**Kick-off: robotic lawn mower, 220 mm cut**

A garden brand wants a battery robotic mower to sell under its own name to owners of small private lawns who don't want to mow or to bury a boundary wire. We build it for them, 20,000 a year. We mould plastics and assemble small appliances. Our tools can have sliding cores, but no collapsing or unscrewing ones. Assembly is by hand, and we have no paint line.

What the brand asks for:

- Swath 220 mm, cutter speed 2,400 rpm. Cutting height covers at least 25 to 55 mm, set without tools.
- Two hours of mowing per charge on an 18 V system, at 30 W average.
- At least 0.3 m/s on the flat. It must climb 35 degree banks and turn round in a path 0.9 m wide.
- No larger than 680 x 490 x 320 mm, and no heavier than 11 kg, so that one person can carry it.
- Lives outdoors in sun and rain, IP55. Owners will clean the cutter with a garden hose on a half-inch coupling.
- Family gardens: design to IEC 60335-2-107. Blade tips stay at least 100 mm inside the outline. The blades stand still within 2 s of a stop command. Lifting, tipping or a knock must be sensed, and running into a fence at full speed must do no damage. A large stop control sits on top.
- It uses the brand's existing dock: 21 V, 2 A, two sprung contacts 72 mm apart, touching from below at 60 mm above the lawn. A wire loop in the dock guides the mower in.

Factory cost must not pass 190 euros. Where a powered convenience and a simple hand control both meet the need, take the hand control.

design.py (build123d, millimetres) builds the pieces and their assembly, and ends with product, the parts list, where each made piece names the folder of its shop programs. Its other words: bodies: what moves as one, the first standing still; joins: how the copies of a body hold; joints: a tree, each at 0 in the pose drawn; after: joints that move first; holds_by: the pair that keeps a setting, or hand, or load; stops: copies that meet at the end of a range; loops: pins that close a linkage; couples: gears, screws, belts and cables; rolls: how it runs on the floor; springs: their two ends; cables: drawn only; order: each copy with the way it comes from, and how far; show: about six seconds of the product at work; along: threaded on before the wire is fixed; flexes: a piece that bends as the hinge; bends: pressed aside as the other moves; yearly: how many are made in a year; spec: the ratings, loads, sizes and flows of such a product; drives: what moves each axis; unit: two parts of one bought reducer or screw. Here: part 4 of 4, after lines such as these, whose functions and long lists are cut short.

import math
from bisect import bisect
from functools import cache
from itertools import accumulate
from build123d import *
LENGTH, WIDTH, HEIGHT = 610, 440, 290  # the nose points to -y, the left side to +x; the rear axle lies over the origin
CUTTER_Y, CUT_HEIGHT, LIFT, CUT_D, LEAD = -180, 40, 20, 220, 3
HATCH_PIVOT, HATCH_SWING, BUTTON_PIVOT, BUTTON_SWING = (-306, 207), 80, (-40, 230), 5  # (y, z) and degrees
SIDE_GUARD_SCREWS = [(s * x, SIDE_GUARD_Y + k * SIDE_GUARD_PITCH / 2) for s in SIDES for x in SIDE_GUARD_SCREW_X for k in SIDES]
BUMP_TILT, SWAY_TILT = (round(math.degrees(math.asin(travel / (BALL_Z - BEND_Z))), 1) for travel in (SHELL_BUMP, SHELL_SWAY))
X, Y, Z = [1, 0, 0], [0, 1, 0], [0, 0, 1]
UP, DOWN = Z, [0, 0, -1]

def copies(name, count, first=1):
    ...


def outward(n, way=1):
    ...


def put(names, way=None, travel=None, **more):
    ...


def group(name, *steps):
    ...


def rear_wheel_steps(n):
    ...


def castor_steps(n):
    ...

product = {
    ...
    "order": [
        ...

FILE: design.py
        group("console", put("Console-1"), put("Button spring-1", UP, 20),
              group("button", put("Stop button-1"), put("Stop magnet-1", DOWN, 10)), put("Hatch spring-1", UP, 30)),
        put("@console", UP, 40), put(copies("Console screw", 4), UP, 60), put("Height knob-1", UP, 30), put("Knob screw with nylon patch-1", UP, 20),
        group("hatch", put("Hatch-1"), put("Hatch magnet-1", DOWN, 10)), put("@hatch", UP, 80), put("Hinge pin-1", X, 110), put("@button", UP, 70), put("Hinge pin-2", X, 120),
        *[step for n in (1, 2) for step in (group(f"side guard {n}", put(f"Side guard-{n}"), put(f"Wash port-{n}", outward(n), 15), put(f"Wash port nut-{n}", outward(n, -1), 10)), put(f"@side guard {n}", DOWN, 60))],
        put(copies("Side guard screw", len(SIDE_GUARD_SCREWS)), DOWN, 60),
        put("Cutter bellows-1", DOWN, 70), put("Blade guard-1", DOWN, 70), put(copies("Blade guard screw", 3), DOWN, 40),
        group("disc", put("Cutter disc-1"), put(copies("Blade insert", 2), UP, 10), put(copies("Blade", 2), DOWN, 10), put(copies("Blade screw with thread lock", 2), DOWN, 15)),
        put("@disc", DOWN, 20), put(copies("Disc screw with thread lock", 3), DOWN, 20),
        *castor_steps(1), *castor_steps(2), *rear_wheel_steps(1), *rear_wheel_steps(2),
        group("shell", put("Shell-1"), put(copies("Ball socket", 4), DOWN, 20), put("Bump magnet-1", DOWN, 10)), put("@shell", UP, 250),
    ],
    "show": [
        {"move": {"roll": -150}, "seconds": 0.7},
        {"move": {"roll": -70, "left castor": 180, "right castor": -180}, "seconds": 0.6},
        {"move": {"roll": 350, "cutter": 3600}, "seconds": 1.6, "steady": True},
        {"move": {"shell bump": BUMP_TILT}, "seconds": 0.2},
        {"move": {"shell bump": 0, "roll": 200, "cutter": 5400, "left castor": 360, "right castor": -360}, "seconds": 0.9},
        {"move": {"stop button": BUTTON_SWING}, "seconds": 0.3},
        {"move": {"hatch": HATCH_SWING}, "seconds": 0.8},
        {"move": {"height knob": -360 * LIFT / LEAD}, "seconds": 1.4},
    ],
    "spec": {"size": [LENGTH, WIDTH, HEIGHT], "grams": 9400,
             "volts": 18, "watts": 30, "ip": 55, "run_hours": 2, "use": "outdoor", "rpm": 2400},
}
